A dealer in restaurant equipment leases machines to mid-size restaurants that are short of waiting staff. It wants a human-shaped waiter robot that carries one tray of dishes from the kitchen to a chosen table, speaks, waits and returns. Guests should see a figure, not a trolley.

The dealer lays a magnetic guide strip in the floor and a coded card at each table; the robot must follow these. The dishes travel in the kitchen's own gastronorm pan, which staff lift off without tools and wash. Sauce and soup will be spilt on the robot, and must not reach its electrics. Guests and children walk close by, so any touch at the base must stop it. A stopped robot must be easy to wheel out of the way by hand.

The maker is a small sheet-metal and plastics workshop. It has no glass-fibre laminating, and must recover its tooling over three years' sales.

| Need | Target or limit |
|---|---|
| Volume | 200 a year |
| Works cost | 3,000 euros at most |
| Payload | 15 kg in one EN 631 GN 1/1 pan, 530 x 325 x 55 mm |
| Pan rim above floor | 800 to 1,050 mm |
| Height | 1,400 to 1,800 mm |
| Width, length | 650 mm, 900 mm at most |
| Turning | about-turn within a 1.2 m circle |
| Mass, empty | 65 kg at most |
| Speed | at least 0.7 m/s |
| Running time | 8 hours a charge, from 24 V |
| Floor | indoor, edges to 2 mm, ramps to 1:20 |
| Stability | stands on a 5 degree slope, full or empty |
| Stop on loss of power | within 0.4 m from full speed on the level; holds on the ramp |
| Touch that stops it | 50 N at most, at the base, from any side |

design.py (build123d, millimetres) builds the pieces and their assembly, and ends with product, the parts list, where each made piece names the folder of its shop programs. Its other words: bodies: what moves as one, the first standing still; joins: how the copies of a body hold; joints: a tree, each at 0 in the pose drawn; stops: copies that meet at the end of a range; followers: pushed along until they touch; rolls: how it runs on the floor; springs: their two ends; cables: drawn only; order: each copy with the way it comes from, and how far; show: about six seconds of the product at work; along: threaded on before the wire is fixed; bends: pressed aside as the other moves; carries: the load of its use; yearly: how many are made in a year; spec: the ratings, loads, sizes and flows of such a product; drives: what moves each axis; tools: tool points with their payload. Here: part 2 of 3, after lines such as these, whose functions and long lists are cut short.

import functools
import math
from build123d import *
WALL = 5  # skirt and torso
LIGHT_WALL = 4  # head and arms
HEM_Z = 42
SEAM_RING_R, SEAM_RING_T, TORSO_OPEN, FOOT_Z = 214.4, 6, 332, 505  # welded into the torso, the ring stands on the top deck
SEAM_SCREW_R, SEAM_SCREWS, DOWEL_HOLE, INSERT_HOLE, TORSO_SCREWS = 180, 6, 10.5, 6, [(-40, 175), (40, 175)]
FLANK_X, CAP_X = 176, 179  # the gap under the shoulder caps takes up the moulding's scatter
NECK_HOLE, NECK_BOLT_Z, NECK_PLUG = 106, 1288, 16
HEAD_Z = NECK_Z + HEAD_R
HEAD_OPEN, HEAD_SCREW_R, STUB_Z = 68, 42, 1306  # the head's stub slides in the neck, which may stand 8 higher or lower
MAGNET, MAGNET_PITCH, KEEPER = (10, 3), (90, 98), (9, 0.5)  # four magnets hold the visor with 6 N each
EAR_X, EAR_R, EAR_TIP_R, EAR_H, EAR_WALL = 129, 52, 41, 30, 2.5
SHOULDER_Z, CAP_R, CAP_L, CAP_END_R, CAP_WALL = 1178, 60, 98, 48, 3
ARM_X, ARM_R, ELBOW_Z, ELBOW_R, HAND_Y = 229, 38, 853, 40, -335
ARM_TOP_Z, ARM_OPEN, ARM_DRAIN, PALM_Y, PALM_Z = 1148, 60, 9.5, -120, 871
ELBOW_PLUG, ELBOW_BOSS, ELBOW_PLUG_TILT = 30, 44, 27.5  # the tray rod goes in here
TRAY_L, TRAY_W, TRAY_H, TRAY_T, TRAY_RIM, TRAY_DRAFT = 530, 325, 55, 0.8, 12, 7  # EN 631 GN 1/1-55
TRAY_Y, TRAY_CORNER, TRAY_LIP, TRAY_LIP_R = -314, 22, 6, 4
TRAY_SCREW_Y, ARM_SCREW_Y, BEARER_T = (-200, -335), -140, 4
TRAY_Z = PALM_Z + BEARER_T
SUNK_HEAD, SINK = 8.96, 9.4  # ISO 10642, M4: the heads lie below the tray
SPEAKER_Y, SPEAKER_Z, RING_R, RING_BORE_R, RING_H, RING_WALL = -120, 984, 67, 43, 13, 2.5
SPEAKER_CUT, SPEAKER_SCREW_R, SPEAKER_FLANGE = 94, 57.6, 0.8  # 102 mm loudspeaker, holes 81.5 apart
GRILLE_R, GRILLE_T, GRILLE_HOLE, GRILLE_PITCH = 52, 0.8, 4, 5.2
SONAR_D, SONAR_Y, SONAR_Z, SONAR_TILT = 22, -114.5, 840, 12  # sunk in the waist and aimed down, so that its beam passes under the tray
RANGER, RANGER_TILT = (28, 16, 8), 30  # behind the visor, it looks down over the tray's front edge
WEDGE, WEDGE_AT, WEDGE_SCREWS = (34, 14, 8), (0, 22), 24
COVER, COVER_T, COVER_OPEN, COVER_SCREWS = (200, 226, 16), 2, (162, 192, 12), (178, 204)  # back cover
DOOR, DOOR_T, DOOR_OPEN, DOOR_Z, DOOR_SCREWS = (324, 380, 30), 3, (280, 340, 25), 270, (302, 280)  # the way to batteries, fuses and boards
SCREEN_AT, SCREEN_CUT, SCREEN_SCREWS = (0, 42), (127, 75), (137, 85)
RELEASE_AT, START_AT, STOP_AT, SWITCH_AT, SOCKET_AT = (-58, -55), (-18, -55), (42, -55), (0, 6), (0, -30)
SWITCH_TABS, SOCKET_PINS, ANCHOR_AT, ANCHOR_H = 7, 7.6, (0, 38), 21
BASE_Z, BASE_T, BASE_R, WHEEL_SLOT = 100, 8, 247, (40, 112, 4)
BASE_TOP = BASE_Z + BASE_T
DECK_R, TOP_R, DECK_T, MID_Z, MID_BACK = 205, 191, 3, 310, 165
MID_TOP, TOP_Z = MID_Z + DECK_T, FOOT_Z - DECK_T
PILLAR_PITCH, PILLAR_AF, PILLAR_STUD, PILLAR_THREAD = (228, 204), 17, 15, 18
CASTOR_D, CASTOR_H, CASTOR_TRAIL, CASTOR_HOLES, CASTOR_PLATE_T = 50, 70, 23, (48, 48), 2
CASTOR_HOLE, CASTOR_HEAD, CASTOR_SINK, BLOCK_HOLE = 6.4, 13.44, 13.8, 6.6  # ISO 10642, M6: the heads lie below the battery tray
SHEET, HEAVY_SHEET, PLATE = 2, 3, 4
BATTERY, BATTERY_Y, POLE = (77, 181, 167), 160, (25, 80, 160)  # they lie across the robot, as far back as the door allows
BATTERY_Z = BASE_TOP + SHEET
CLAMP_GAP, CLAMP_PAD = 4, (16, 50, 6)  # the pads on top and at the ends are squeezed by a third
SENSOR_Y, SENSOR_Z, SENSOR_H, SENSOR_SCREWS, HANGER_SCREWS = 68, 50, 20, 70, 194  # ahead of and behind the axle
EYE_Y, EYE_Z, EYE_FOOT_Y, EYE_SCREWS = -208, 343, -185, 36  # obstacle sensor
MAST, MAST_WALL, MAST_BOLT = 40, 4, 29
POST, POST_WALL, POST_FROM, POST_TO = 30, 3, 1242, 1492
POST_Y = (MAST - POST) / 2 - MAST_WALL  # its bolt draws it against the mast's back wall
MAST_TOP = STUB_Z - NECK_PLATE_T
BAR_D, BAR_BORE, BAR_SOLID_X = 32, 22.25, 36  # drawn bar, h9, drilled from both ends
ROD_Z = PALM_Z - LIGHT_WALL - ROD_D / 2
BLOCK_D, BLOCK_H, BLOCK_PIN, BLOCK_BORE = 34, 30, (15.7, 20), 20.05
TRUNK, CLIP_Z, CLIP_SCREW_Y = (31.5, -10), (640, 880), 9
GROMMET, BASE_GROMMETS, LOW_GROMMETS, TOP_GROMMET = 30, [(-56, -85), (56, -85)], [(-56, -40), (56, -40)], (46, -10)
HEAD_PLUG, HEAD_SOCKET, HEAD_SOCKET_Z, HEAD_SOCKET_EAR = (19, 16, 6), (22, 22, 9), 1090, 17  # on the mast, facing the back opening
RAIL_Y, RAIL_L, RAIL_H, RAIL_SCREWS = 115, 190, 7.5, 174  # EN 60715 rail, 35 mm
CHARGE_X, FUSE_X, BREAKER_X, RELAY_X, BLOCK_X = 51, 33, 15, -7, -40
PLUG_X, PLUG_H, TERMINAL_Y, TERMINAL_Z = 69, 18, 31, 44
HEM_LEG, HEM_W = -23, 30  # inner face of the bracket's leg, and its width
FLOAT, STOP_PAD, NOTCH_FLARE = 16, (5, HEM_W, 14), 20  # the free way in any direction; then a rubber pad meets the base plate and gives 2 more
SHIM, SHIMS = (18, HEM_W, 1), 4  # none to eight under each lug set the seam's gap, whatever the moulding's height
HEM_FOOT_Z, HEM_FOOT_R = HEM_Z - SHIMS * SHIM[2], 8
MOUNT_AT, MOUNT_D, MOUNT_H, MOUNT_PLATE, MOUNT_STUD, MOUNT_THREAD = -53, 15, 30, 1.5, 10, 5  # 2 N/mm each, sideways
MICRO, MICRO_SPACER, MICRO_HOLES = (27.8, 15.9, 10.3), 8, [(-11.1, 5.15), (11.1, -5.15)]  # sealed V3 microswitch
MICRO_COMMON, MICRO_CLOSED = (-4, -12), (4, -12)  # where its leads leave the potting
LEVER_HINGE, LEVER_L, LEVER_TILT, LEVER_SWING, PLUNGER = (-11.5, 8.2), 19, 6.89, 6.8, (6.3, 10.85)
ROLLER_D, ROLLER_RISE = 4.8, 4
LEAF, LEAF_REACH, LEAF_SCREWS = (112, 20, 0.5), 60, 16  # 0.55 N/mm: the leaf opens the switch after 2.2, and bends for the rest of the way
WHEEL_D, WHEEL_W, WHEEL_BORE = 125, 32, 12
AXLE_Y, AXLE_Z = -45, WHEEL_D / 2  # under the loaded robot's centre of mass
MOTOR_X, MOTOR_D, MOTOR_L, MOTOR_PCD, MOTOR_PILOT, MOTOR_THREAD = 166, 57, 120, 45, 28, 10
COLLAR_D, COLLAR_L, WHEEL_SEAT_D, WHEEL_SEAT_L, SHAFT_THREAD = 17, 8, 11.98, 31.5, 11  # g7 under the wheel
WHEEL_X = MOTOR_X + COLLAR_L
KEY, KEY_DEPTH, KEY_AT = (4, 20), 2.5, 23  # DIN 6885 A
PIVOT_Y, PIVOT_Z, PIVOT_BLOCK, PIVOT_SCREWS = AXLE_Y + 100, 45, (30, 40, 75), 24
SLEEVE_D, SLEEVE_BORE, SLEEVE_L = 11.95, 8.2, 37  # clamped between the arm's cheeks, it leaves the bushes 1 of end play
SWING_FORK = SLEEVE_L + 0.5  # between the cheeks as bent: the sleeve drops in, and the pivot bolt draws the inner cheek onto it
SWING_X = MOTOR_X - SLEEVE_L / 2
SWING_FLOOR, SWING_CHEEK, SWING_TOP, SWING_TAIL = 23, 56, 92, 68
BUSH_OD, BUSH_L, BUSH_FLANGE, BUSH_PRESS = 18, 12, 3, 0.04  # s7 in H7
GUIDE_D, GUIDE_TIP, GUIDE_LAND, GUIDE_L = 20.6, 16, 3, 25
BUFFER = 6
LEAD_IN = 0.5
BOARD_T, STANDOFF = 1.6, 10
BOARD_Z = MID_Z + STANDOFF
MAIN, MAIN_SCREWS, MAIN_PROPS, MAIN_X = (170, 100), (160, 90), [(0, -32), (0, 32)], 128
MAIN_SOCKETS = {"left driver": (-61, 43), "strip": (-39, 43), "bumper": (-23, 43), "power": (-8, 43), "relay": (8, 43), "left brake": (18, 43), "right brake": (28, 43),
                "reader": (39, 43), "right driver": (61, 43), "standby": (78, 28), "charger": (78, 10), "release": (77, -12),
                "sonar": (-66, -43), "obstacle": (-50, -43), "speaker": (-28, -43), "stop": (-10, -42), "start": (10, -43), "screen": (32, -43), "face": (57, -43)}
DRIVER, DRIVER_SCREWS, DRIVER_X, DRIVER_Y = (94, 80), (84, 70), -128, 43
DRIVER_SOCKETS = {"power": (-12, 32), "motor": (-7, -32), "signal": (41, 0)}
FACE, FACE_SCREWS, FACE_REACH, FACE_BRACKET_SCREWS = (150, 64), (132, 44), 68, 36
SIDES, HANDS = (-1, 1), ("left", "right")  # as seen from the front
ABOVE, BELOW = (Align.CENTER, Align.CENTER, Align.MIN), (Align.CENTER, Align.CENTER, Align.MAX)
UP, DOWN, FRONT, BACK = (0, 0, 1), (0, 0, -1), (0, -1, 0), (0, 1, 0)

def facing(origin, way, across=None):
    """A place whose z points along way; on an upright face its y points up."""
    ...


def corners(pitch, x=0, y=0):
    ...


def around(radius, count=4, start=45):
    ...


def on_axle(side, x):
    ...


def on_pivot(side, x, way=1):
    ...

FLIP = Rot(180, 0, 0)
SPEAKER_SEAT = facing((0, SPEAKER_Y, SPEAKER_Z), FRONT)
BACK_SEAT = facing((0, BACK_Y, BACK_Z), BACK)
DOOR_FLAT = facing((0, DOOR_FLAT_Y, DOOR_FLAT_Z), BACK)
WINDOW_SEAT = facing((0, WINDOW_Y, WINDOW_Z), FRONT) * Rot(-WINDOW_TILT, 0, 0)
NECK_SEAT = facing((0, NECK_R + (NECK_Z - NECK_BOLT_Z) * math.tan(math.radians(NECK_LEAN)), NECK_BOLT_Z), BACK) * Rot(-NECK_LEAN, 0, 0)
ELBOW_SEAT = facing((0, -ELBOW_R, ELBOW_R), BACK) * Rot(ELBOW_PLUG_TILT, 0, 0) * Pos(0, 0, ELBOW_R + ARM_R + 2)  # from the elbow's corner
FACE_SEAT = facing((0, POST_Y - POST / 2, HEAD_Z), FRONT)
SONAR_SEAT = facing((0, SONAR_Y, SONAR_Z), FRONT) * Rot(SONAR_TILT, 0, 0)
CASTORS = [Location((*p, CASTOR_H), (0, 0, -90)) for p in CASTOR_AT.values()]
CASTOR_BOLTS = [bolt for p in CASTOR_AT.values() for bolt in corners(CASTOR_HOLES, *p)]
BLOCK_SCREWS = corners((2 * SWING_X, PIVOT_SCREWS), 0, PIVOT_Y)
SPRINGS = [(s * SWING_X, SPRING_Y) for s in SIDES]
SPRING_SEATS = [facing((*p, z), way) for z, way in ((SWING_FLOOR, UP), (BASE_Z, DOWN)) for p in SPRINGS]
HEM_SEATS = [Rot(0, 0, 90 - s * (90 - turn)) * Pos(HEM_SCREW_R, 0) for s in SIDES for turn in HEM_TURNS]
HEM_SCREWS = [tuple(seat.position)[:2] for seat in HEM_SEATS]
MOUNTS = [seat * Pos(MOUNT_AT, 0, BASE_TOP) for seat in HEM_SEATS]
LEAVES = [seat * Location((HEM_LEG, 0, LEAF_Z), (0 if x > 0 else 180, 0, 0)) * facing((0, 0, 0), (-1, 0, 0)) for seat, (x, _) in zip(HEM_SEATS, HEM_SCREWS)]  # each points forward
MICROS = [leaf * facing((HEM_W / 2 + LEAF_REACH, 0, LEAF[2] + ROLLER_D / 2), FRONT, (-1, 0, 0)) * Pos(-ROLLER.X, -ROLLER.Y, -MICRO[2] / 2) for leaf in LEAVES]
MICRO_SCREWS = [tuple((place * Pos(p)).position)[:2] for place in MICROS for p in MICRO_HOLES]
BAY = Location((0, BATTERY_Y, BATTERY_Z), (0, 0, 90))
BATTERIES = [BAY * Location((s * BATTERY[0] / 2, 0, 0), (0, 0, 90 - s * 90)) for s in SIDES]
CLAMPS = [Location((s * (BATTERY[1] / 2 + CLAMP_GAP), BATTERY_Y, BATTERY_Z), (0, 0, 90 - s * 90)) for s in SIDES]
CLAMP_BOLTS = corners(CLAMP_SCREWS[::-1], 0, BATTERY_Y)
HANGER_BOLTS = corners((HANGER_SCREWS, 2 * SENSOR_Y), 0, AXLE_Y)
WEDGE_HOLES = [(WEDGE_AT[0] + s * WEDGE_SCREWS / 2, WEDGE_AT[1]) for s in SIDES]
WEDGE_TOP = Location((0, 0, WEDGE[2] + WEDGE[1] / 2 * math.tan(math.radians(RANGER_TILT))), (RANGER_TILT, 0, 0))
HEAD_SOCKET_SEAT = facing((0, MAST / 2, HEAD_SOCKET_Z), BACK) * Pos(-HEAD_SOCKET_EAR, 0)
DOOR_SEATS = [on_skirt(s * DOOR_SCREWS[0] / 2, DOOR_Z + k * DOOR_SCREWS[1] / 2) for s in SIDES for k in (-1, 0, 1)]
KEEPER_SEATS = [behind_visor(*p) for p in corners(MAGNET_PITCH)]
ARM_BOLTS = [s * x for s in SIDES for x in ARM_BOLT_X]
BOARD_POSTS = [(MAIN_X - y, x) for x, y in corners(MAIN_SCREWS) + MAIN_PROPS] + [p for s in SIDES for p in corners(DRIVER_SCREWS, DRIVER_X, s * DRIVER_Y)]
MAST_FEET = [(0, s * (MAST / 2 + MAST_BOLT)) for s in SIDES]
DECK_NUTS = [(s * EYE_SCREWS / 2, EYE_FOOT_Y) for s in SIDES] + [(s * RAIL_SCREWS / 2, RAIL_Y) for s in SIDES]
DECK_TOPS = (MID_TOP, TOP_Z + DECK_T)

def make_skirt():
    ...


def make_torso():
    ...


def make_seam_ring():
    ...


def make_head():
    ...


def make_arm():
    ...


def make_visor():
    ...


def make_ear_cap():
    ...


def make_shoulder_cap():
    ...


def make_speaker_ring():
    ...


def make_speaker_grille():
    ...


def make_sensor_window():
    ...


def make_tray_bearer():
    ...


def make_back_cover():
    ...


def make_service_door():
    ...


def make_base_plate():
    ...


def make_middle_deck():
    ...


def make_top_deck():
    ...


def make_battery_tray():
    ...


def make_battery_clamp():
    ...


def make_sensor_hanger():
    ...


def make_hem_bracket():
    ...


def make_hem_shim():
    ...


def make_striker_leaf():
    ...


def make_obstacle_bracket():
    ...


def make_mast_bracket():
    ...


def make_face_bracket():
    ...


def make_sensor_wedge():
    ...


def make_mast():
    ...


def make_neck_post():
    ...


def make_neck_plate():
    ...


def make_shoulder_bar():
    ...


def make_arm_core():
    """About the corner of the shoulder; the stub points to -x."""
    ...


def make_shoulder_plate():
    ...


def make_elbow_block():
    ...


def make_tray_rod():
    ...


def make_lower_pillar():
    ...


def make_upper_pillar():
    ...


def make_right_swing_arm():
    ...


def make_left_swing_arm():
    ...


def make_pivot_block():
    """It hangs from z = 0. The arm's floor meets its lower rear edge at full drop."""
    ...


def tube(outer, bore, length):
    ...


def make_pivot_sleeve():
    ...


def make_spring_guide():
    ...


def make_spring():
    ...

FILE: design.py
# ================================================================ circuit boards
def board(size, screws, props=()):
    with BuildPart() as card:
        Box(*size, BOARD_T, align=ABOVE)
        with Locations(*corners(screws), *props):
            Hole(3.2 / 2)
    return card.part


def make_main_board():
    return board(MAIN, MAIN_SCREWS, MAIN_PROPS)


def make_driver_board():
    return board(DRIVER, DRIVER_SCREWS)


def make_face_board():
    return board(FACE, FACE_SCREWS, WEDGE_HOLES)


# ================================================================ the tray: a bought pan, which lifts off to be washed
def pan_form(inset):
    """The pan's underside, or with an inset its upper side, hanging from a slab."""
    slope = math.tan(math.radians(TRAY_DRAFT))
    less = TRAY_RIM + (TRAY_H - inset) * slope + inset * math.hypot(1, slope)
    rim = TRAY_H - TRAY_T + inset
    with BuildPart() as form:
        with BuildSketch(Plane.XY.offset(inset)):
            RectangleRounded(TRAY_L - 2 * less, TRAY_W - 2 * less, 46 - less)
        extrude(amount=rim - inset, taper=-TRAY_DRAFT)
        fillet(form.edges().group_by(Axis.Z)[0], 10 - inset)
        with Locations((0, 0, rim)):
            Box(TRAY_L + 160, TRAY_W + 160, 30, align=ABOVE)
        fillet(form.faces().filter_by(Axis.Z).sort_by(Axis.Z)[1].inner_wires()[0].edges(), 4 + inset)
    return form.part


def rim_form(inset):
    """The pan's outline, whose edge is turned down."""
    with BuildPart() as form:
        with BuildSketch(Plane.XY.offset(TRAY_H - inset)):
            RectangleRounded(TRAY_L - 2 * inset, TRAY_W - 2 * inset, TRAY_CORNER - inset)
        extrude(amount=-2 * TRAY_H)
        fillet(form.edges().group_by(Axis.Z)[-1], TRAY_LIP_R - inset)
    return form.part


def make_tray():
    with BuildPart() as tray:
        add(rim_form(0))
        add(rim_form(TRAY_T), mode=Mode.SUBTRACT)
        split(bisect_by=Plane.XY.offset(TRAY_H - TRAY_LIP))
        with BuildPart():
            add(rim_form(0))
            add(pan_form(0), mode=Mode.INTERSECT)
        add(pan_form(TRAY_T), mode=Mode.SUBTRACT)
    return tray.part


# ================================================================ bought units
def make_gearmotor():
    """Its face lies on z = 0, which points outward along the axle."""
    with BuildPart() as motor:
        Cylinder(MOTOR_D / 2, MOTOR_L, align=BELOW)
        chamfer(motor.edges().sort_by(Axis.Z)[0], 1)
        with BuildSketch(*[Plane.XY.offset(-z) for z in (44, 80, 91)]):
            Circle(MOTOR_D / 2)
            Circle(MOTOR_D / 2 - 0.6, mode=Mode.SUBTRACT)
        extrude(amount=1, mode=Mode.SUBTRACT)  # joints of gearbox, stator, Hall sensor cap and brake
        Cylinder(MOTOR_PILOT / 2 - 0.02, 3, align=ABOVE)
        chamfer(motor.edges().sort_by(Axis.Z)[-1], LEAD_IN)
        Cylinder(COLLAR_D / 2 + 0.05, 32, mode=Mode.SUBTRACT)
        with Locations(*around(MOTOR_PCD / 2)):
            Hole(5 / 2, MOTOR_THREAD)  # M5
    return motor.part


def make_gearmotor_shaft():
    with BuildPart() as shaft:
        with Locations((0, 0, COLLAR_L)):
            Cylinder(COLLAR_D / 2, COLLAR_L + 16, align=BELOW)
            Cylinder(WHEEL_SEAT_D / 2, WHEEL_SEAT_L, align=ABOVE)
        chamfer(shaft.edges().sort_by(Axis.Z)[-1], LEAD_IN)
        with Locations((0, 0, COLLAR_L + WHEEL_SEAT_L)):
            Hole(5 / 2, SHAFT_THREAD)  # M5
        with BuildSketch(facing((0, WHEEL_BORE / 2 - KEY_DEPTH, KEY_AT), BACK)):
            SlotOverall(KEY[1], KEY[0], rotation=90)
        extrude(amount=5, mode=Mode.SUBTRACT)
    return shaft.part


def make_wheel_hub():
    with BuildPart() as hub:
        add(tube(WHEEL_D - 20, WHEEL_BORE, WHEEL_W))
        chamfer(hub.edges().filter_by(GeomType.CIRCLE).group_by(SortBy.RADIUS)[0], LEAD_IN)
        with BuildSketch(Plane.XY, Plane.XY.offset(WHEEL_W)):
            Circle(WHEEL_D / 2 - 16)
            Circle(15, mode=Mode.SUBTRACT)
        extrude(amount=12, both=True, mode=Mode.SUBTRACT)
        with PolarLocations(31, 6):
            Hole(8)
        with Locations((0, WHEEL_BORE / 2, 0)):
            Box(KEY[0], 3.6, WHEEL_W, align=ABOVE, mode=Mode.SUBTRACT)
    return hub.part


def make_tyre():
    with BuildPart() as tyre:
        add(tube(WHEEL_D, WHEEL_D - 20, WHEEL_W))
        fillet(tyre.edges().filter_by(GeomType.CIRCLE).group_by(SortBy.RADIUS)[-1], 4)
    return tyre.part


def make_key():
    with BuildPart() as key:
        with BuildSketch():
            SlotOverall(KEY[1], KEY[0])
        extrude(amount=KEY[0])
    return key.part


def turned(*outline):
    """A round part from its half outline (radius, z)."""
    with BuildPart() as part:
        with BuildSketch(Plane.XZ):
            Polygon(*outline, align=None)
        revolve(axis=Axis.Z)
    return part.part


def make_bush():
    r, end = (BUSH_OD + BUSH_PRESS) / 2, BUSH_FLANGE - BUSH_L
    return turned((6, end), (r - 0.4, end), (r, end + 0.4), (r, 0), (12, 0), (12, BUSH_FLANGE), (6, BUSH_FLANGE))


def make_mount_foot():
    r = MOUNT_D / 2
    return turned((0, -MOUNT_STUD), (2, -MOUNT_STUD), (2, 0), (r, 0), (r, MOUNT_PLATE), (0, MOUNT_PLATE))


def make_mount_rubber():
    r, top, bush = MOUNT_D / 2, MOUNT_H - MOUNT_PLATE, MOUNT_H - MOUNT_THREAD - 1
    return turned((0, MOUNT_PLATE), (r, MOUNT_PLATE), (r, top), (3.2, top), (3.2, bush), (0, bush))


def make_mount_head():
    r, under, floor = MOUNT_D / 2, MOUNT_H - MOUNT_PLATE, MOUNT_H - MOUNT_THREAD
    return turned((0, floor - 1), (3.2, floor - 1), (3.2, under), (r, under), (r, MOUNT_H), (2, MOUNT_H), (2, floor), (0, floor))


def make_bumper_switch():
    mid = MICRO[2] / 2
    with BuildPart() as body:
        Box(*MICRO, align=ABOVE)
        fillet(body.edges().filter_by(Axis.Z), 1)
        with Locations((*LEVER_HINGE, mid)):
            with Locations(*[(0, -0.05, s * (mid - 1.2)) for s in SIDES]):
                Box(3, 2, 2.4)  # ears of the lever's pin
            Cylinder(0.8, MICRO[2] - 2, mode=Mode.SUBTRACT)
        with Locations(*MICRO_HOLES):
            Hole(3.1 / 2)
        with Locations((0, 0, MICRO[2])):
            Box(14, 8, 0.5, mode=Mode.SUBTRACT)
        with Locations(facing((PLUNGER[0], MICRO[1] / 2, mid), BACK)):
            Hole(2, 6)
        with Locations((0, MICRO_COMMON[1], mid)):
            Box(14, 5, MICRO[2] - 2, align=(Align.CENTER, Align.MIN, Align.CENTER))  # potting
    return body.part


def make_bumper_switch_lever():
    mid = MICRO[2] / 2
    with BuildPart() as lever:
        with Locations(Location((*LEVER_HINGE, mid), (0, 0, LEVER_TILT))):
            Cylinder(0.7, MICRO[2] - 2.2)
            with Locations((LEVER_L / 2, 0.65)):
                Box(LEVER_L, 0.5, 4.4)
            with Locations((LEVER_L, ROLLER_RISE)):
                Box(2, ROLLER_RISE - 0.4, 6, align=(Align.CENTER, Align.MAX, Align.CENTER))
                Cylinder(ROLLER_D / 2, 4.8)
        with Locations(facing((*PLUNGER, mid), BACK)):
            Cylinder(1.5, 4, align=BELOW)
    return lever.part


def make_sonar():
    r = SONAR_D / 2 - 0.05
    return turned((0, -24), (r, -24), (r, 0), (r + 2, 0), (r + 1, 2), (8, 2), (8, 1.5), (0, 1.5))


def rubber_grommet(panel, lip=2.5):
    r = GROMMET / 2
    return turned((r - 3, -panel - 2), (r + lip, -panel - 2), (r + lip, -panel), (r, -panel), (r, 0), (r + 2.5, 0), (r + 2.5, 2), (r - 3, 2))


def hole_plug(d, panel):
    r = d / 2 - 0.05
    with BuildPart() as plug:
        add(turned((0, 0), (r - 1, 0), (r - 1, -panel - 2), (r - 0.3, -panel - 2), (r + 0.45, -panel), (r, -panel), (r, 0), (r + 2, 0), (r + 1.5, 1), (0, 1.4)))
        with PolarLocations(0, 2, 45, 180):
            Box(2 * d, d / 5, 20, align=BELOW, mode=Mode.SUBTRACT)  # four springy legs
    return plug.part


def make_castor_plate():
    with BuildPart() as plate:
        Box(60, 60, CASTOR_PLATE_T, align=BELOW)
        fillet(plate.edges().filter_by(Axis.Z), 5)
        with Locations(*corners(CASTOR_HOLES)):
            Hole(6.2 / 2)
        with Locations(facing((0, 0, -CASTOR_PLATE_T), DOWN)):
            Cone(14.4, 18.4, 3.6, align=ABOVE)  # upper ball race
            Cylinder(4, 10.2, align=ABOVE)  # king pin, riveted under the fork
        with Locations(facing((0, 0, -12.2), DOWN)):
            Cone(5.8, 3.6, 1.8, align=ABOVE)
        Cylinder(4.8, CASTOR_PLATE_T, mode=Mode.SUBTRACT)
    return plate.part


def make_castor_fork():
    top, axle = -10, CASTOR_D / 2 - CASTOR_H
    with BuildPart() as fork:
        with BuildSketch(Plane.YZ), Locations((0, top - 70)):
            RectangleRounded(29, 140, 5)
            RectangleRounded(25, 136, 3, mode=Mode.SUBTRACT)
        extrude(amount=CASTOR_D, both=True)
        with BuildSketch(Plane.XZ):
            with Locations((-CASTOR_TRAIL, axle)):
                Circle(7.8)
            with Locations((0, top - 4)):
                Rectangle(40, 8)
            make_hull()
        extrude(amount=CASTOR_D, both=True, mode=Mode.INTERSECT)
        with Locations((0, 0, top)):
            Cone(20, 18.4, 4, align=ABOVE)  # lower ball race
            Cylinder(4.1, 24, mode=Mode.SUBTRACT)
        with Locations(facing((-CASTOR_TRAIL, 0, axle), BACK)):
            Cylinder(3, 38.6)
        with BuildSketch(*[facing((-CASTOR_TRAIL, s * 14.5, axle), (0, s, 0)) for s in SIDES]):
            RegularPolygon(4.8, 6, major_radius=False)
        extrude(amount=3.9)
    return fork.part


def make_castor_wheel():
    with BuildPart() as wheel, Locations(facing((-CASTOR_TRAIL, 0, CASTOR_D / 2 - CASTOR_H), BACK)):
        Cylinder(CASTOR_D / 2, 20)
        fillet(wheel.edges().filter_by(GeomType.CIRCLE), 3.2)
        with Locations((0, 0, -10), (0, 0, 10)):
            Cylinder(19, 1.2, mode=Mode.SUBTRACT)
            Cylinder(16.5, 12, mode=Mode.SUBTRACT)
        Cylinder(7.4, 24.6)
        Cylinder(3.1, 40, mode=Mode.SUBTRACT)
    return wheel.part


def make_battery():
    with BuildPart() as battery:
        Box(*BATTERY, align=ABOVE)
        fillet(battery.edges().filter_by(Axis.Z), 4)
        fillet(battery.edges().group_by(Axis.Z)[-1], 2)
        with Locations(*[(POLE[0], s * POLE[1], POLE[2] - 4) for s in SIDES]):
            Box(30, 24, 20, align=ABOVE, mode=Mode.SUBTRACT)
            Cylinder(6, 4, align=ABOVE)  # M5 terminals, sunk below the lid
    return battery.part


def make_pole_boot():
    """Over the pole, whose top is z = 0, with its bolt and lug; its bore is 3 % under the pole."""
    return turned((5.8, -4), (8, -4), (8, 4), (4, 6.5), (2, 6.5), (2, 5), (5.8, 3))


def make_range_sensor():
    with BuildPart() as case:
        Box(*RANGER, align=ABOVE)
        fillet(case.edges().filter_by(Axis.Z), 2)
        with Locations((0, 0, RANGER[2])):
            Box(10, 6, 1, mode=Mode.SUBTRACT)  # lenses
    return case.part


def make_head_socket():
    """It lies on z = 0 and opens toward +y."""
    with BuildPart() as socket:
        Box(*HEAD_SOCKET, align=ABOVE)
        with Locations((HEAD_SOCKET_EAR, 0)):
            Box(14, 12, 3, align=ABOVE)
            Hole(4.5 / 2)
        with Locations((0, HEAD_SOCKET[1] / 2, HEAD_SOCKET[2] / 2)):
            Box(HEAD_PLUG[0] + 0.1, HEAD_PLUG[1], HEAD_PLUG[2] + 0.1, mode=Mode.SUBTRACT)
    return socket.part


def make_head_plug():
    with BuildPart() as plug:
        Box(*HEAD_PLUG)
        with Locations((0, HEAD_PLUG[1] / 4, HEAD_PLUG[2] / 2)):
            Box(6, 6, 2, align=ABOVE)  # latch
    return plug.part


def sensor_case(length, width, height, screws):
    """A potted case below z = 0, with two M4 holes in its back."""
    with BuildPart() as case:
        Box(length, width, height, align=BELOW)
        fillet(case.edges().filter_by(Axis.Z), 3)
        with Locations((0, 0, -height)):
            Box(length - 10, width - 8, 1, mode=Mode.SUBTRACT)  # sensing face
        with GridLocations(screws, 0, 2, 1):
            Hole(4 / 2, 8)
    return case.part


def make_rail():
    with BuildPart() as rail:
        with BuildSketch(Plane.YZ):
            Polygon((0, 0), (13.5, 0), (13.5, RAIL_H - 1), (17.5, RAIL_H - 1), (17.5, RAIL_H), (12.5, RAIL_H), (12.5, 1), (0, 1), align=None)
            mirror(about=Plane.YZ)
        extrude(amount=RAIL_L / 2, both=True)
        with GridLocations(RAIL_SCREWS, 0, 2, 1):
            Hole(4.5 / 2)
    return rail.part


def rail_unit(width, length, nose, lever=False):
    """Switchgear that clips on the rail, whose top is z = 0; its terminals lie in the shoulders."""
    with BuildPart() as unit:
        with Locations((0, 0, -5)):
            Box(width, length, TERMINAL_Z + 5, align=ABOVE)
        Box(width, length - 36, nose, align=ABOVE)
        Box(width, 35, 1, align=BELOW, mode=Mode.SUBTRACT)
        Box(width, 33.8, 5, align=BELOW, mode=Mode.SUBTRACT)  # sprung catches under the rail's lips
        if lever:
            with Locations((0, 6, nose)):
                Box(width - 8, 6, 8, align=ABOVE)
        with Locations((0, 0, TERMINAL_Z)), GridLocations(8, 2 * TERMINAL_Y, width // 8, 2):
            Hole(2.6, 2)
    return unit.part


def make_battery_plug():
    with BuildPart() as plug:
        Box(16, 16, PLUG_H, align=ABOVE)
        fillet(plug.edges().filter_by(Axis.Z), 2)
        with GridLocations(8, 0, 2, 1):
            Cylinder(2.58, 2, align=BELOW)
            with Locations((0, 0, PLUG_H)):
                Hole(2.6, 2)
    return plug.part


def make_cable_clip():
    """Its foot lies on z = 0 round the screw; the loop runs along y."""
    reach, height = TRUNK[1] - CLIP_SCREW_Y, TRUNK[0] - MAST / 2
    with BuildPart() as clip:
        with BuildSketch(Plane.XZ):
            with Locations((reach, height)):
                Circle(height)
            Polygon((reach, 0), (6, 0), (6, 3), (reach, 3), align=None)
            with Locations((reach, height)):
                Circle(height - 1.5, mode=Mode.SUBTRACT)
        extrude(amount=6, both=True)
        Hole(4.5 / 2, 4)
    return clip.part


def make_door_clip():
    """A loop on a stalk, which takes the pull of the door's leads."""
    with BuildPart() as clip:
        with BuildSketch(Plane.XZ):
            Rectangle(4, ANCHOR_H, align=(Align.CENTER, Align.MIN))
            with Locations((0, ANCHOR_H)):
                Circle(8)
                Circle(6.5, mode=Mode.SUBTRACT)
        extrude(amount=3, both=True)
        Box(20, 14, 2, align=ABOVE)
    return clip.part


def make_speaker():
    with BuildPart() as frame:
        add(turned((0, -21), (33, -21), (45.9, 0), (45.9, 0.8), (45, 0.8), (32.1, -20.2), (0, -20.2)))  # basket
        with PolarLocations(39, 4), Locations((0, 0, -10.1)):
            Box(12, 39, 10.5, mode=Mode.SUBTRACT)
        with BuildSketch():
            with BuildSketch(mode=Mode.PRIVATE) as rounds:
                Circle(51)
                with Locations(*around(SPEAKER_SCREW_R)):
                    Circle(4.5)
            make_hull(rounds.sketch.edges())
            Circle(45, mode=Mode.SUBTRACT)
            with Locations(*around(SPEAKER_SCREW_R)):
                Circle(4.5 / 2, mode=Mode.SUBTRACT)
        extrude(amount=SPEAKER_FLANGE)
        add(turned((0, -37), (29, -37), (29, -34), (14, -34), (14, -24), (29, -24), (29, -21), (0, -21)))  # pole and plates
    return frame.part


def make_speaker_magnet():
    with BuildPart() as magnet:
        add(turned((16, -34), (30, -34), (30, -24), (16, -24)))
        chamfer(magnet.edges().filter_by(GeomType.CIRCLE), 0.5)
    return magnet.part


def make_speaker_cone():
    with BuildPart() as cone:
        with BuildSketch(Plane.XZ):  # edge, roll, cone and dust cap
            with BuildLine():
                for z in (0.8, 1.2):
                    Line((46.5, z), (44.5, z))
                    ThreePointArc((44.5, z), (40.4, z + 2.85), (36.3, z))
                    Line((36.3, z), (14.6, z - 18.5))
                    ThreePointArc((14.6, z - 18.5), (7.3, z - 14.7), (0, z - 13.4))
                Line((46.5, 0.8), (46.5, 1.2))
                Line((0, 0.8 - 13.4), (0, 1.2 - 13.4))
            make_face()
        revolve(axis=Axis.Z)
        with BuildSketch(Plane.XY.offset(SPEAKER_FLANGE)):  # card ring
            Circle(50.5)
            Circle(45.5, mode=Mode.SUBTRACT)
        extrude(amount=1.2)
    return cone.part


def make_speaker_terminals():
    hanging = (Align.CENTER, Align.MAX, Align.MAX)
    with BuildPart() as terminals, Locations((0, -29.1, -21)):
        Box(10, 2.8, 1, align=hanging)
        with Locations((-3, 0, -1), (3, 0, -1)):
            Box(2.4, 8.9, 0.5, align=hanging)
    return terminals.part


def make_touch_screen():
    with BuildPart() as screen:
        with BuildSketch():
            RectangleRounded(147, 95, 5)
        extrude(amount=7)
        with Locations((0, 0, 7)):
            Box(110, 64, 2, mode=Mode.SUBTRACT)  # glass
        Box(SCREEN_CUT[0] - 1, SCREEN_CUT[1] - 1, 20, align=BELOW)
        with Locations(*corners(SCREEN_SCREWS)):
            Cylinder(3 / 2, 5.5, align=ABOVE, mode=Mode.SUBTRACT)
    return screen.part


def make_stop_body():
    with BuildPart() as body:
        add(turned((0, -13), (11, -13), (11, 0), (14.75, 0), (14.75, 11), (9.17, 11), (9.17, 5), (0, 5)))
        fillet(body.edges().filter_by(GeomType.CIRCLE).group_by(Axis.Z)[-1].sort_by(SortBy.RADIUS)[-1], 1.2)
    return body.part


def make_stop_head():
    with BuildPart() as head:
        with Locations((0, 0, 20)):
            Cylinder(20, 19, align=ABOVE)
        fillet(head.edges().sort_by(Axis.Z)[-1], 9.5)
        fillet(head.edges().sort_by(Axis.Z)[0], 1.5)
        with Locations((0, 0, 10.2)):
            Cylinder(9.02, 10, align=ABOVE)
    return head.part


def make_stop_nut():
    with BuildPart() as ring, Locations((0, 0, -COVER_T - 3)):
        Cylinder(14.5, 6)
        Cylinder(11, 6, mode=Mode.SUBTRACT)
        with PolarLocations(14.5, 12):
            Cylinder(1.45, 6, mode=Mode.SUBTRACT)
    return ring.part


def make_stop_contacts():
    with BuildPart() as contacts:
        with Locations((0, 0, -13)):
            Box(29.5, 29.5, 6, align=BELOW)
        fillet(contacts.edges().filter_by(Axis.Z), 2)
        with Locations((0, 0, -19)), GridLocations(10, 0, 2, 1):
            Box(9.7, 38, 28, align=BELOW)
        with Locations((0, 0, -39)), GridLocations(10, 38, 2, 2):
            Box(4.5, 12, 4.5, mode=Mode.SUBTRACT)  # the wires go in here
        with Locations((0, 0, -47)), GridLocations(10, 28, 2, 2):
            Cylinder(3.25, 6, mode=Mode.SUBTRACT)
            with Locations((0, 0, 2.2)):
                Cylinder(2.75, 2.4)  # terminal screws
    return contacts.part


def make_start_body():
    with BuildPart() as body:
        add(turned((0, -30), (10, -30), (10, -16), (11, -16), (11, 0), (12.5, 0), (12.5, 1.4), (11.7, 2.2), (9.7, 2.2), (9.7, 1.95), (8.6, 1.95), (8.6, -3.4), (0, -3.4)))
        with Locations((0, 0, -30)), Locations((0, 0), *around(5.5, 4, 0)):
            Box(0.5, 2.8, 7, align=BELOW)
    return body.part


def make_start_button():
    with BuildPart() as button:
        with Locations((0, 0, -0.3)):
            Cylinder(8.5, 2.8, align=ABOVE)
        fillet(button.edges().sort_by(Axis.Z)[-1], 0.25)
    return button.part


def panel_nut(d, flats, z, height):
    with BuildPart() as part:
        with BuildSketch(Plane.XY.offset(z)):
            RegularPolygon(flats / 2, 6, major_radius=False)
            Circle(d / 2 + 0.04, mode=Mode.SUBTRACT)
        extrude(amount=height)
    return part.part


def make_main_switch():
    with BuildPart() as switch:
        add(turned((0, -17), (11.4, -17), (11.4, 0), (13, 0), (12.2, 2.2), (0, 2.2)))
        with Locations(Location((0, 0, 2), (10, 0, 0))):
            Cylinder(9.6, 4)  # rocker
        with BuildSketch(Plane.XZ):
            Polygon((11, -8), (12, -DOOR_T), (11, -DOOR_T), align=None)
            mirror(about=Plane.YZ)
        extrude(amount=2, both=True)  # snap wings
        with Locations((0, 0, -17)), GridLocations(SWITCH_TABS, 0, 2, 1):
            Box(0.8, 6.3, 8, align=BELOW)
    return switch.part


def make_socket_shell():
    with BuildPart() as shell:
        add(turned((6.6, -7.5), (8, -7.5), (8, -2.5), (9.5, -2.5), (9.5, 0), (8, 0), (8, 11.1), (7.6, 11.5), (6.6, 11.5)))
        with Locations((0, 6.6, 0)):
            Box(2.2, 1.2, 12, align=ABOVE, mode=Mode.SUBTRACT)  # the plug's key
    return shell.part


def make_socket_insert():
    with BuildPart() as block:
        add(turned((0, -7.5), (6.6, -7.5), (6.6, 1), (5.8, 1), (5.8, 11), (0, 11)))
        with PolarLocations(SOCKET_PINS / 2, 3, 90):
            Hole(1.25)
    return block.part


def make_socket_pins():
    """Female contacts, sunk in the insert where nothing can touch or bridge them."""
    with BuildPart() as pins, PolarLocations(SOCKET_PINS / 2, 3, 90):
        add(turned((0, -8), (0.8, -8), (0.8, -12), (1.25, -12), (1.25, 8), (1, 8), (1, 0), (0, 0)))
    return pins.part


# ================================================================ fasteners
CAP_HEADS = {3: (5.5, 2.5), 4: (7, 3), 5: (8.5, 4), 6: (10, 5), 8: (13, 6)}  # ISO 4762: head, key
BUTTON_HEADS = {3: (5.7, 1.65, 2), 4: (7.6, 2.2, 2.5), 5: (9.5, 2.75, 3), 6: (10.5, 3.3, 4), 8: (14, 4.4, 5)}  # ISO 7380: head, height, key


@functools.cache
def cap_screw(d, length):
    head, key = CAP_HEADS[d]
    with BuildPart() as screw:
        Cylinder(head / 2, d, align=ABOVE)
        Cylinder(d / 2, length, align=BELOW)
        with BuildSketch(Plane.XY.offset(d)):
            RegularPolygon(key / 2, 6, major_radius=False)
        extrude(amount=-0.55 * d, mode=Mode.SUBTRACT)
    return screw.part


@functools.cache
def button_screw(d, length):
    head, height, key = BUTTON_HEADS[d]
    with BuildPart() as screw:
        with BuildSketch(Plane.XZ):
            with BuildLine():
                Polyline((0.65 * key, height), (0, height), (0, -length), (d / 2, -length), (d / 2, 0), (head / 2, 0), (head / 2, 0.15 * height))
                RadiusArc((0.65 * key, height), (head / 2, 0.15 * height), 0.6 * head)
            make_face()
        revolve(axis=Axis.Z)
        with BuildSketch(Plane.XY.offset(height)):
            RegularPolygon(key / 2, 6, major_radius=False)
        extrude(amount=-0.6 * height, mode=Mode.SUBTRACT)
    return screw.part


def hex_bolt(d, length, flats, height):
    with BuildPart() as bolt:
        with BuildSketch():
            RegularPolygon(flats / 2, 6, major_radius=False)
        extrude(amount=height)
        Cylinder(d / 2, length, align=BELOW)
    return bolt.part


@functools.cache
def sunk_screw(d, length, head, key):
    with BuildPart() as screw:
        add(turned((0, 0), (0, -length), (d / 2, -length), (d / 2, (d - head) / 2), (head / 2, 0)))
        with BuildSketch():
            RegularPolygon(key / 2, 6, major_radius=False)
        extrude(amount=-0.6 * key, mode=Mode.SUBTRACT)
    return screw.part


@functools.cache
def nut(d, flats, height, collar=0):
    with BuildPart() as part:
        with BuildSketch():
            RegularPolygon(flats / 2, 6, major_radius=False)
        extrude(amount=height)
        if collar:
            Cylinder(0.45 * flats, height + collar, align=ABOVE)  # nylon insert
        Hole(d / 2)
    return part.part


def clinch_nut(d, shank, body, height=2):
    return turned((d / 2, -0.9), (shank / 2, -0.9), (shank / 2, 0), (body / 2, 0), (body / 2, height), (d / 2, height))


def insert(d, length):
    return turned((d / 2, -length), (d / 2 + 0.5, -length), (d / 2 + 0.5, 0), (d / 2, 0))


def disc(d, height):
    return turned((0, 0), (d / 2, 0), (d / 2, height), (0, height))


PANEL, DOOR_FACE = BACK_SEAT * Pos(0, 0, COVER_T), DOOR_FLAT * Pos(0, 0, DOOR_T)
MAIN_BOARD = Location((MAIN_X, 0, BOARD_Z), (0, 0, 90))
FACE_BOARD = FACE_SEAT * Pos(0, 0, FACE_REACH + STANDOFF)
RANGER_SEAT = FACE_BOARD * Pos(*WEDGE_AT, BOARD_T) * WEDGE_TOP
SPEAKER = SPEAKER_SEAT * Rot(0, 0, 45)
RAIL_TOP = MID_TOP + RAIL_H

if __name__ == "__main__":
    arm, cap, ear, core, shoulder_plate, block, rod = make_arm(), make_shoulder_cap(), make_ear_cap(), make_arm_core(), make_shoulder_plate(), make_elbow_block(), make_tray_rod()
    pivot_block, sleeve, guide, spring, bearer = make_pivot_block(), make_pivot_sleeve(), make_spring_guide(), make_spring(), make_tray_bearer()
    motor, motor_shaft, hub, tyre, key, bush = make_gearmotor(), make_gearmotor_shaft(), make_wheel_hub(), make_tyre(), make_key(), make_bush()
    mount_foot, mount_rubber, mount_head, micro, lever = make_mount_foot(), make_mount_rubber(), make_mount_head(), make_bumper_switch(), make_bumper_switch_lever()
    castor_plate, castor_fork, castor_wheel, battery, grommet, cable_clip = make_castor_plate(), make_castor_fork(), make_castor_wheel(), make_battery(), rubber_grommet(DECK_T), make_cable_clip()
    clamp, hanger, hem_bracket, mast_bracket = make_battery_clamp(), make_sensor_hanger(), make_hem_bracket(), make_mast_bracket()
    shim, leaf, switch_spacer, boot = make_hem_shim(), make_striker_leaf(), tube(6, 3.2, MICRO_SPACER), make_pole_boot()
    castor_spacer, nut6, magnet, keeper = tube(12, 6.4, BASE_Z - CASTOR_H), nut(6, 10, 5.2, 1.8), disc(*MAGNET), disc(*KEEPER)
    lower_pillar, upper_pillar, driver, washer8, standoff = make_lower_pillar(), make_upper_pillar(), make_driver_board(), tube(16, 8.4, 1.6), tube(4.2, 3, STANDOFF)
    nut8, insert4, short_insert4, insert5, clinch4, clinch5 = nut(8, 13, 6.8, 2.4), insert(4, 5), insert(4, 4), insert(5, 5), clinch_nut(4, 5.4, 7.9), clinch_nut(5, 6.4, 8.7)
    assembly = Compound(children=[
        Pos(0, 0, BASE_Z) * make_base_plate(),  # Base plate-1
        *[place * castor_plate for place in CASTORS],  # Castor plate
        *[place * castor_fork for place in CASTORS],  # Castor fork
        *[place * castor_wheel for place in CASTORS],  # Castor wheel
        *[Pos(*p, CASTOR_H) * castor_spacer for p in CASTOR_BOLTS],  # Castor spacer
        *[Pos(*p, BASE_TOP - (CASTOR_SINK - CASTOR_HEAD) / 2) * sunk_screw(6, 50, CASTOR_HEAD, 4) for p in CASTOR_BOLTS],  # Castor bolt
        *[facing((*p, CASTOR_H - CASTOR_PLATE_T), DOWN) * nut6 for p in CASTOR_BOLTS],  # Castor nut
        *[Pos(*p, BASE_TOP) * rubber_grommet(BASE_T, 1.5) for p in BASE_GROMMETS],  # Base grommet
        Pos(0, 0, 0) * make_left_swing_arm(),  # Left swing arm-1
        Pos(0, 0, 0) * make_right_swing_arm(),  # Right swing arm-1

        *[Pos(s * SWING_X, PIVOT_Y, BASE_Z) * pivot_block for s in SIDES],  # Pivot block
        *[Pos(*p, BASE_TOP) * cap_screw(6, 20) for p in BLOCK_SCREWS],  # Block screw
        *[on_pivot(s, way * PIVOT_BLOCK[0] / 2, way) * bush for s in SIDES for way in SIDES],  # Pivot bush
        *[on_pivot(s, -SLEEVE_L / 2) * sleeve for s in SIDES],  # Pivot sleeve
        *[on_pivot(s, SLEEVE_L / 2 - SWING_FORK - PLATE, -1) * cap_screw(8, 60) for s in SIDES],  # Pivot bolt
        *[on_pivot(s, SLEEVE_L / 2 + PLATE) * nut8 for s in SIDES],  # Pivot nut
        *[on_axle(s, MOTOR_X) * motor for s in SIDES],  # Gearmotor
        *[on_axle(s, MOTOR_X) * motor_shaft for s in SIDES],  # Gearmotor shaft
        *[on_axle(s, MOTOR_X + PLATE) * Pos(p) * button_screw(5, 12) for s in SIDES for p in around(MOTOR_PCD / 2)],  # Motor screw
        *[Pos(s * (MOTOR_X + KEY_AT), AXLE_Y, AXLE_Z + WHEEL_BORE / 2 - KEY_DEPTH) * key for s in SIDES],  # Key
        *[on_axle(s, WHEEL_X) * hub for s in SIDES],  # Wheel hub
        *[on_axle(s, WHEEL_X) * tyre for s in SIDES],  # Tyre
        *[on_axle(s, WHEEL_X + WHEEL_W) * tube(20, 5.3, 1.5) for s in SIDES],  # Wheel washer
        *[on_axle(s, WHEEL_X + WHEEL_W + 1.5) * button_screw(5, 10) for s in SIDES],  # Wheel screw
        *[seat * guide for seat in SPRING_SEATS],  # Spring guide
        *[seat * Pos(0, 0, GUIDE_L) * cap_screw(5, 30) for seat in SPRING_SEATS],  # Guide screw
        *[Pos(*p, SWING_FLOOR) * spring for p in SPRINGS],  # Spring
        *[Pos(s * SWING_X, AXLE_Y, BASE_Z) * turned((0, -BUFFER), (6.7, -BUFFER), (8, 0), (0, 0)) for s in SIDES],  # Buffer
        *[Pos(0, AXLE_Y + s * SENSOR_Y, SENSOR_Z) * hanger for s in SIDES],  # Sensor hanger
        Pos(0, AXLE_Y - SENSOR_Y, SENSOR_Z) * sensor_case(180, 30, SENSOR_H, SENSOR_SCREWS),  # Strip sensor-1
        Pos(0, AXLE_Y + SENSOR_Y, SENSOR_Z) * sensor_case(100, 50, SENSOR_H, SENSOR_SCREWS),  # Card reader-1
        *[Pos(*p, SENSOR_Z + SHEET) * button_screw(4, 8) for p in corners((SENSOR_SCREWS, 2 * SENSOR_Y), 0, AXLE_Y)],  # Sensor screw
        *[facing((*p, BASE_Z - SHEET), DOWN) * button_screw(5, 8) for p in HANGER_BOLTS],  # Bracket screw
        BAY * Pos(0, 0, -SHEET) * make_battery_tray(),  # Battery tray-1
        *[place * battery for place in BATTERIES],  # Battery
        *[place * Pos(POLE[0], s * POLE[1], POLE[2]) * boot for place in BATTERIES for s in SIDES],  # Pole boot
        *[place * clamp for place in CLAMPS],  # Battery clamp
        *[place * Pos(-14, 0, BATTERY[2] + CLAMP_GAP) * Box(*CLAMP_PAD, align=BELOW) for place in CLAMPS],  # Battery pad
        *[place * Location((0, 0, BATTERY[2] / 4), (0, 90, 0)) * Box(*CLAMP_PAD, align=BELOW) for place in CLAMPS],  # Battery pad
        *[Pos(*p, BATTERY_Z + HEAVY_SHEET) * button_screw(5, 12) for p in CLAMP_BOLTS],  # Clamp screw
        *[Pos(*p, BASE_TOP) * lower_pillar for p in corners(PILLAR_PITCH)],  # Lower pillar
        *[Pos(*p, MID_TOP) * upper_pillar for p in corners(PILLAR_PITCH)],  # Upper pillar
        *[facing((*p, z), way) * cap_screw(8, 16) for z, way in ((BASE_Z, DOWN), (TOP_Z + DECK_T, UP)) for p in corners(PILLAR_PITCH)],  # Pillar screw
        Pos(0, 0, MID_Z) * make_middle_deck(),  # Middle deck-1
        Pos(0, 0, TOP_Z) * make_top_deck(),  # Top deck-1
        *[Pos(*p, z) * grommet for z, spots in zip(DECK_TOPS, (LOW_GROMMETS, [TOP_GROMMET])) for p in spots],  # Grommet
        *[Pos(*p, MID_Z) * standoff for p in BOARD_POSTS],  # Standoff
        MAIN_BOARD * make_main_board(),  # Main board-1
        *[Pos(DRIVER_X, s * DRIVER_Y, BOARD_Z) * driver for s in SIDES],  # Driver board
        *[Pos(*p, BOARD_Z + BOARD_T) * button_screw(3, 6) for p in BOARD_POSTS],  # Board screw
        *[facing((*p, MID_Z), DOWN) * clinch4 for p in DECK_NUTS],  # Deck nut
        Location((0, EYE_Y, MID_TOP), (0, 0, 90)) * make_obstacle_bracket(),  # Obstacle bracket-1
        facing((0, EYE_Y, EYE_Z), BACK) * sensor_case(64, 26, 30, EYE_SCREWS),  # Obstacle sensor-1
        *[facing((s * EYE_SCREWS / 2, EYE_Y + SHEET, EYE_Z), BACK) * button_screw(4, 8) for s in SIDES],  # Sensor screw
        Pos(0, RAIL_Y, MID_TOP) * make_rail(),  # Rail-1
        *[Pos(*p, MID_TOP + t) * button_screw(4, 8) for p, t in zip(DECK_NUTS, (SHEET, SHEET, 1, 1))],  # Deck screw
        Pos(CHARGE_X, RAIL_Y, RAIL_TOP) * rail_unit(18, 80, 52),  # Charge fuse-1
        Pos(FUSE_X, RAIL_Y, RAIL_TOP) * rail_unit(18, 80, 58),  # Fuse holder-1
        Pos(BREAKER_X, RAIL_Y, RAIL_TOP) * rail_unit(18, 80, 64, lever=True),  # Breaker-1
        Pos(RELAY_X, RAIL_Y, RAIL_TOP) * rail_unit(26, 80, 60),  # Drive relay-1
        Pos(BLOCK_X, RAIL_Y, RAIL_TOP) * rail_unit(40, 80, 46),  # Distribution block-1
        *[Pos(s * PLUG_X, RAIL_Y, RAIL_TOP) * rail_unit(18, 80, 46) for s in SIDES],  # Battery socket
        *[Pos(s * PLUG_X, RAIL_Y + TERMINAL_Y, RAIL_TOP + TERMINAL_Z) * make_battery_plug() for s in SIDES],  # Battery plug
        Pos(0, 0, MID_TOP) * make_mast(),  # Mast-1
        *[Location((0, s * MAST / 2, z), (0, 0, s * 90)) * mast_bracket for z in DECK_TOPS for s in SIDES],  # Mast bracket
        *[Pos(*p, z + HEAVY_SHEET) * cap_screw(8, 20) for z in DECK_TOPS for p in MAST_FEET],  # Foot bolt
        *[facing((*p, z - DECK_T), DOWN) * washer8 for z in DECK_TOPS for p in MAST_FEET],  # Washer
        *[facing((*p, z - DECK_T - 1.6), DOWN) * nut8 for z in DECK_TOPS for p in MAST_FEET],  # Lock nut
        *[facing((0, MAST / 2 + HEAVY_SHEET, z + MAST_BOLT), BACK) * cap_screw(8, 60) for z in DECK_TOPS],  # Mast bolt
        *[facing((0, -MAST / 2 - HEAVY_SHEET, z + MAST_BOLT), FRONT) * nut8 for z in DECK_TOPS],  # Lock nut
        *[facing((MAST / 2, CLIP_SCREW_Y, z), (1, 0, 0)) * cable_clip for z in CLIP_Z],  # Cable clip
        *[facing((MAST / 2 + 3, CLIP_SCREW_Y, z), (1, 0, 0)) * button_screw(4, 8) for z in CLIP_Z],  # Clip screw
        HEAD_SOCKET_SEAT * make_head_socket(),  # Head socket-1
        HEAD_SOCKET_SEAT * Pos(HEAD_SOCKET_EAR, 0, 3) * button_screw(4, 8),  # Clip screw-3
        HEAD_SOCKET_SEAT * Pos(0, HEAD_SOCKET[1] / 2, HEAD_SOCKET[2] / 2) * make_head_plug(),  # Head plug-1
        Pos(0, 0, 0) * make_skirt(),  # Skirt-1
        *[facing((*p, TOP_Z), DOWN) * clinch5 for p in around(SEAM_SCREW_R, SEAM_SCREWS, 0)],  # Seam nut
        *[Pos(*p, FOOT_Z) * cap_screw(5, 8) for p in around(SEAM_SCREW_R, SEAM_SCREWS, 0)],  # Seam screw
        *[place * mount_foot for place in MOUNTS],  # Mount foot
        *[place * mount_rubber for place in MOUNTS],  # Mount rubber
        *[place * mount_head for place in MOUNTS],  # Mount head
        *[place * Pos(0, 0, MOUNT_H + PLATE) * button_screw(4, 8) for place in MOUNTS],  # Mount screw
        *[seat * hem_bracket for seat in HEM_SEATS],  # Hem bracket
        *[seat * Pos(HEM_LEG - STOP_PAD[0] / 2, 0, BASE_Z + BASE_T / 2 - 1) * Box(*STOP_PAD) for seat in HEM_SEATS],  # Stop pad
        *[place * leaf for place in LEAVES],  # Striker leaf
        *[place * Pos(s * LEAF_SCREWS / 2, 0, LEAF[2]) * button_screw(3, 6) for place in LEAVES for s in SIDES],  # Leaf screw
        *[seat * Pos(0, 0, HEM_FOOT_Z + k * SHIM[2]) * shim for seat in HEM_SEATS for k in range(SHIMS)],  # Hem shim
        *[facing((*p, HEM_Z), DOWN) * insert5 for p in HEM_SCREWS],  # Hem insert
        *[facing((*p, HEM_FOOT_Z - PLATE), DOWN) * button_screw(5, 16) for p in HEM_SCREWS],  # Hem screw
        *[place * micro for place in MICROS],  # Bumper switch
        *[place * lever for place in MICROS],  # Bumper switch lever
        *[Pos(*p, BASE_TOP) * switch_spacer for p in MICRO_SCREWS],  # Switch spacer
        *[Pos(*p, BASE_TOP + MICRO_SPACER + MICRO[2]) * cap_screw(3, 25) for p in MICRO_SCREWS],  # Switch screw
        WINDOW_SEAT * make_sensor_window(),  # Sensor window-1
        Pos(0, 0, 0) * make_service_door(),  # Service door-1
        DOOR_FACE * Pos(SWITCH_AT) * make_main_switch(),  # Main switch-1
        DOOR_FLAT * Pos(SOCKET_AT) * make_socket_shell(),  # Charge socket-1
        DOOR_FLAT * Pos(SOCKET_AT) * make_socket_insert(),  # Charge socket insert-1
        DOOR_FLAT * Pos(SOCKET_AT) * make_socket_pins(),  # Charge socket pins-1
        DOOR_FACE * Pos(*SOCKET_AT, -2) * panel_nut(16, 18, 2, 2),  # Charge socket nut-1
        DOOR_FLAT * Pos(ANCHOR_AT) * FLIP * make_door_clip(),  # Door clip-1
        Pos(0, 0, 0) * make_torso(),  # Torso-1
        Pos(0, 0, FOOT_Z) * make_seam_ring(),  # Seam ring-1
        *[facing((*p, FOOT_Z), DOWN) * insert5 for p in TORSO_SCREWS],  # Torso insert
        *[facing((*p, TOP_Z), DOWN) * cap_screw(5, 8) for p in TORSO_SCREWS],  # Torso screw
        SONAR_SEAT * make_sonar(),  # Ultrasonic sensor-1
        BACK_SEAT * make_back_cover(),  # Back cover-1
        *[seat * insert4 for seat in DOOR_SEATS],  # Shell insert
        *[BACK_SEAT * Pos(p) * insert4 for p in corners(COVER_SCREWS)],  # Shell insert
        *[seat * Pos(0, 0, DOOR_T) * button_screw(4, 8) for seat in DOOR_SEATS],  # Cover screw
        *[PANEL * Pos(p) * button_screw(4, 8) for p in corners(COVER_SCREWS)],  # Cover screw
        PANEL * Pos(SCREEN_AT) * make_touch_screen(),  # Touch screen-1
        *[BACK_SEAT * Pos(p) * FLIP * button_screw(3, 6) for p in corners(SCREEN_SCREWS, *SCREEN_AT)],  # Screen screw
        PANEL * Pos(START_AT) * make_start_body(),  # Start button body-1
        PANEL * Pos(START_AT) * make_start_button(),  # Start button-1
        PANEL * Pos(START_AT) * panel_nut(22, 25, -COVER_T, -3),  # Start button nut-1
        PANEL * Pos(RELEASE_AT) * make_start_body(),  # Release button body-1
        PANEL * Pos(RELEASE_AT) * make_start_button(),  # Release button-1
        PANEL * Pos(RELEASE_AT) * panel_nut(22, 25, -COVER_T, -3),  # Release button nut-1
        PANEL * Pos(STOP_AT) * make_stop_body(),  # Emergency stop body-1
        PANEL * Pos(STOP_AT) * make_stop_head(),  # Emergency stop head-1
        PANEL * Pos(STOP_AT) * make_stop_nut(),  # Emergency stop nut-1
        PANEL * Pos(STOP_AT) * make_stop_contacts(),  # Emergency stop contacts-1
        SPEAKER * make_speaker(),  # Speaker-1
        SPEAKER * make_speaker_magnet(),  # Speaker magnet-1
        SPEAKER * make_speaker_cone(),  # Speaker cone-1
        SPEAKER * make_speaker_terminals(),  # Speaker terminals-1
        SPEAKER_SEAT * Pos(0, 0, SPEAKER_FLANGE) * make_speaker_ring(),  # Speaker ring-1
        SPEAKER_SEAT * Pos(0, 0, SPEAKER_FLANGE + RING_H - RING_WALL - GRILLE_T) * make_speaker_grille(),  # Speaker grille-1
        *[SPEAKER_SEAT * Pos(p) * insert4 for p in around(SPEAKER_SCREW_R, 4, 0)],  # Shell insert
        *[SPEAKER_SEAT * Pos(*p, SPEAKER_FLANGE + RING_H) * button_screw(4, 20) for p in around(SPEAKER_SCREW_R, 4, 0)],  # Speaker screw
        Pos(0, 0, SHOULDER_Z) * make_shoulder_bar(),  # Shoulder bar-1
        facing((0, MAST / 2, SHOULDER_Z), BACK) * hex_bolt(8, 40, 13, 5.3),  # Shoulder bolt-1
        *[facing((x, BAR_D / 2, SHOULDER_Z), BACK) * cap_screw(6, 30) for x in ARM_BOLTS],  # Arm bolt
        *[Location((s * ARM_X, 0, SHOULDER_Z), (0, 0, 90 - s * 90)) * core for s in SIDES],  # Arm core
        *[facing((s * CAP_X, 0, SHOULDER_Z), (s, 0, 0)) * shoulder_plate for s in SIDES],  # Shoulder plate
        *[Pos(s * ARM_X, 0, ROD_Z) * block for s in SIDES],  # Elbow block
        *[Pos(s * ARM_X, 0, ROD_Z) * rod for s in SIDES],  # Tray rod
        *[facing((s * ARM_X, 0, ROD_Z - BLOCK_H / 2), DOWN) * cap_screw(5, 14) for s in SIDES],  # Rod screw
        *[Pos(s * ARM_X, 0, ELBOW_Z) * arm for s in SIDES],  # Arm
        *[Pos(s * ARM_X, ARM_SCREW_Y, PALM_Z) * button_screw(5, 16) for s in SIDES],  # Arm screw
        *[Pos(s * ARM_X, 0, ELBOW_Z) * ELBOW_SEAT * hole_plug(ELBOW_PLUG, LIGHT_WALL) for s in SIDES],  # Elbow plug
        *[facing((s * CAP_X, 0, SHOULDER_Z), (s, 0, 0)) * cap for s in SIDES],  # Shoulder cap
        Pos(0, TRAY_Y, TRAY_Z) * make_tray(),  # Tray-1
        *[Location((s * ARM_X, TRAY_Y, PALM_Z), (0, 0, 90)) * bearer for s in SIDES],  # Tray bearer
        *[Pos(s * ARM_X, y, TRAY_Z - (SINK - SUNK_HEAD) / 2) * sunk_screw(4, 20, SUNK_HEAD, 2.5) for s in SIDES for y in TRAY_SCREW_Y],  # Bearer screw
        Pos(0, POST_Y, POST_FROM) * make_neck_post(),  # Neck post-1
        facing((0, POST_Y + POST / 2 - POST_WALL, NECK_BOLT_Z), FRONT) * clinch_nut(6, 8.7, 11, 4),  # Neck nut-1
        Pos(0, 0, MAST_TOP) * make_neck_plate(),  # Neck plate-1
        facing((0, MAST / 2, NECK_BOLT_Z), BACK) * cap_screw(6, 12),  # Neck bolt-1
        NECK_SEAT * hole_plug(NECK_PLUG, WALL + 0.55),  # Neck plug-1
        Pos(0, 0, HEAD_Z) * make_head(),  # Head-1
        *[facing((*p, STUB_Z), DOWN) * short_insert4 for p in around(HEAD_SCREW_R)],  # Head insert
        *[facing((*p, MAST_TOP), DOWN) * button_screw(4, 8) for p in around(HEAD_SCREW_R)],  # Head screw
        FACE_SEAT * make_face_bracket(),  # Face bracket-1
        *[FACE_SEAT * Pos(0, s * FACE_BRACKET_SCREWS / 2, SHEET) * button_screw(3, 6) for s in SIDES],  # Face screw
        *[FACE_SEAT * Pos(*p, FACE_REACH) * standoff for p in corners(FACE_SCREWS)],  # Standoff
        FACE_BOARD * make_face_board(),  # Face board-1
        *[FACE_BOARD * Pos(*p, BOARD_T) * button_screw(3, 6) for p in corners(FACE_SCREWS)],  # Board screw
        FACE_BOARD * Pos(*WEDGE_AT, BOARD_T) * make_sensor_wedge(),  # Sensor wedge-1
        *[FACE_BOARD * Pos(*p, BOARD_T) * FLIP * insert(3, 4) for p in WEDGE_HOLES],  # Wedge insert
        *[FACE_BOARD * Pos(p) * FLIP * button_screw(3, 6) for p in WEDGE_HOLES],  # Board screw
        RANGER_SEAT * make_range_sensor(),  # Range sensor-1
        Pos(0, 0, HEAD_Z) * make_visor(),  # Visor-1
        *[Pos(0, 0, HEAD_Z) * seat * keeper for seat in KEEPER_SEATS],  # Visor keeper
        *[Pos(0, 0, HEAD_Z) * seat * FLIP * magnet for seat in KEEPER_SEATS],  # Visor magnet
        *[facing((s * EAR_X, 0, HEAD_Z), (s, 0, 0)) * ear for s in SIDES],  # Ear cap
    ])


# ================================================================ harness
def lead(d, colour, *way, start="frame", held=0, bend=4):
    """A cable along straight runs between corners, bent at so many diameters; its first point, and so many corners as are held, move with the body start."""
    points = [Vector(p) for p in way]
    runs = [(b - a).normalized() for a, b in zip(points, points[1:])]
    through = [(start, points[0], runs[0])]
    for k, (corner, before, after) in enumerate(zip(points[1:], runs, runs[1:])):
        body, back = start if k < held else "frame", bend * d * math.tan(math.radians(before.get_angle(after)) / 2)
        through += [(body, corner - before * back, before), (body, corner + after * back, after)]
    through.append(("frame", points[-1], runs[-1]))
    through = [now for now, last in zip(through, [None] + through) if last is None or (now[1] - last[1]).length > 0.5]
    return {"d": d, "finish": f"{colour} plastic", "through": [[body, [round(v, 1) for v in p], [round(v, 3) for v in run]] for body, p, run in through]}


def arch(a, b, z, *via):
    """Up from one terminal, across at the height z, and down onto another."""
    return [a, *[(*p[:2], z) for p in (a, *via, b)], b]


def on(place, at, depth):
    return tuple((place * Pos(*at, depth)).position)


def main_socket(name, pin=0):
    return on(MAIN_BOARD * Pos(pin, 0), MAIN_SOCKETS[name], BOARD_T + 1)


def driver_socket(side, name, pin=0):
    return on(Pos(DRIVER_X + pin, side * DRIVER_Y, BOARD_Z), DRIVER_SOCKETS[name], BOARD_T + 1)


def terminal(x, end, plug=0):
    return (x, RAIL_Y + end * TERMINAL_Y, RAIL_TOP + TERMINAL_Z + plug - 2)


def from_battery(side):
    """Both poles, round the back edge of the middle deck to the battery's own plug."""
    leads = []
    for end, colour in zip(SIDES, ("red", "black")):
        pole, plug = on(BATTERIES[side > 0], (POLE[0], end * POLE[1]), POLE[2]), terminal(side * PLUG_X + end * 4, 1, PLUG_H)
        z = 295 + 4 * end
        leads.append(lead(4, colour, pole, (*pole[:2], z), *arch((plug[0], MID_BACK + 27 + 9 * end, z), plug, 406 + 4 * end)))
    return leads


def from_door(colour, way, x, to, *via, d=3):
    """Up through the door's clip into a loop that hangs beside the batteries, so that the skirt floats and the door can be stood aside."""
    return lead(d, colour, *way[:-1], *arch(way[-1], (x, 205, 190), 200 + abs(x)), *arch((x, 175, 190), to, 420, *via), start="skirt", held=len(way), bend=3)


def from_switch(side):
    return [on(DOOR_FACE * Pos(SWITCH_AT), (side * SWITCH_TABS / 2, 0), -22)]


def from_socket(pin):
    return [on(DOOR_FLAT * Pos(SOCKET_AT), around(SOCKET_PINS / 2, 3, 90)[pin], depth) for depth in (-12, -24)]
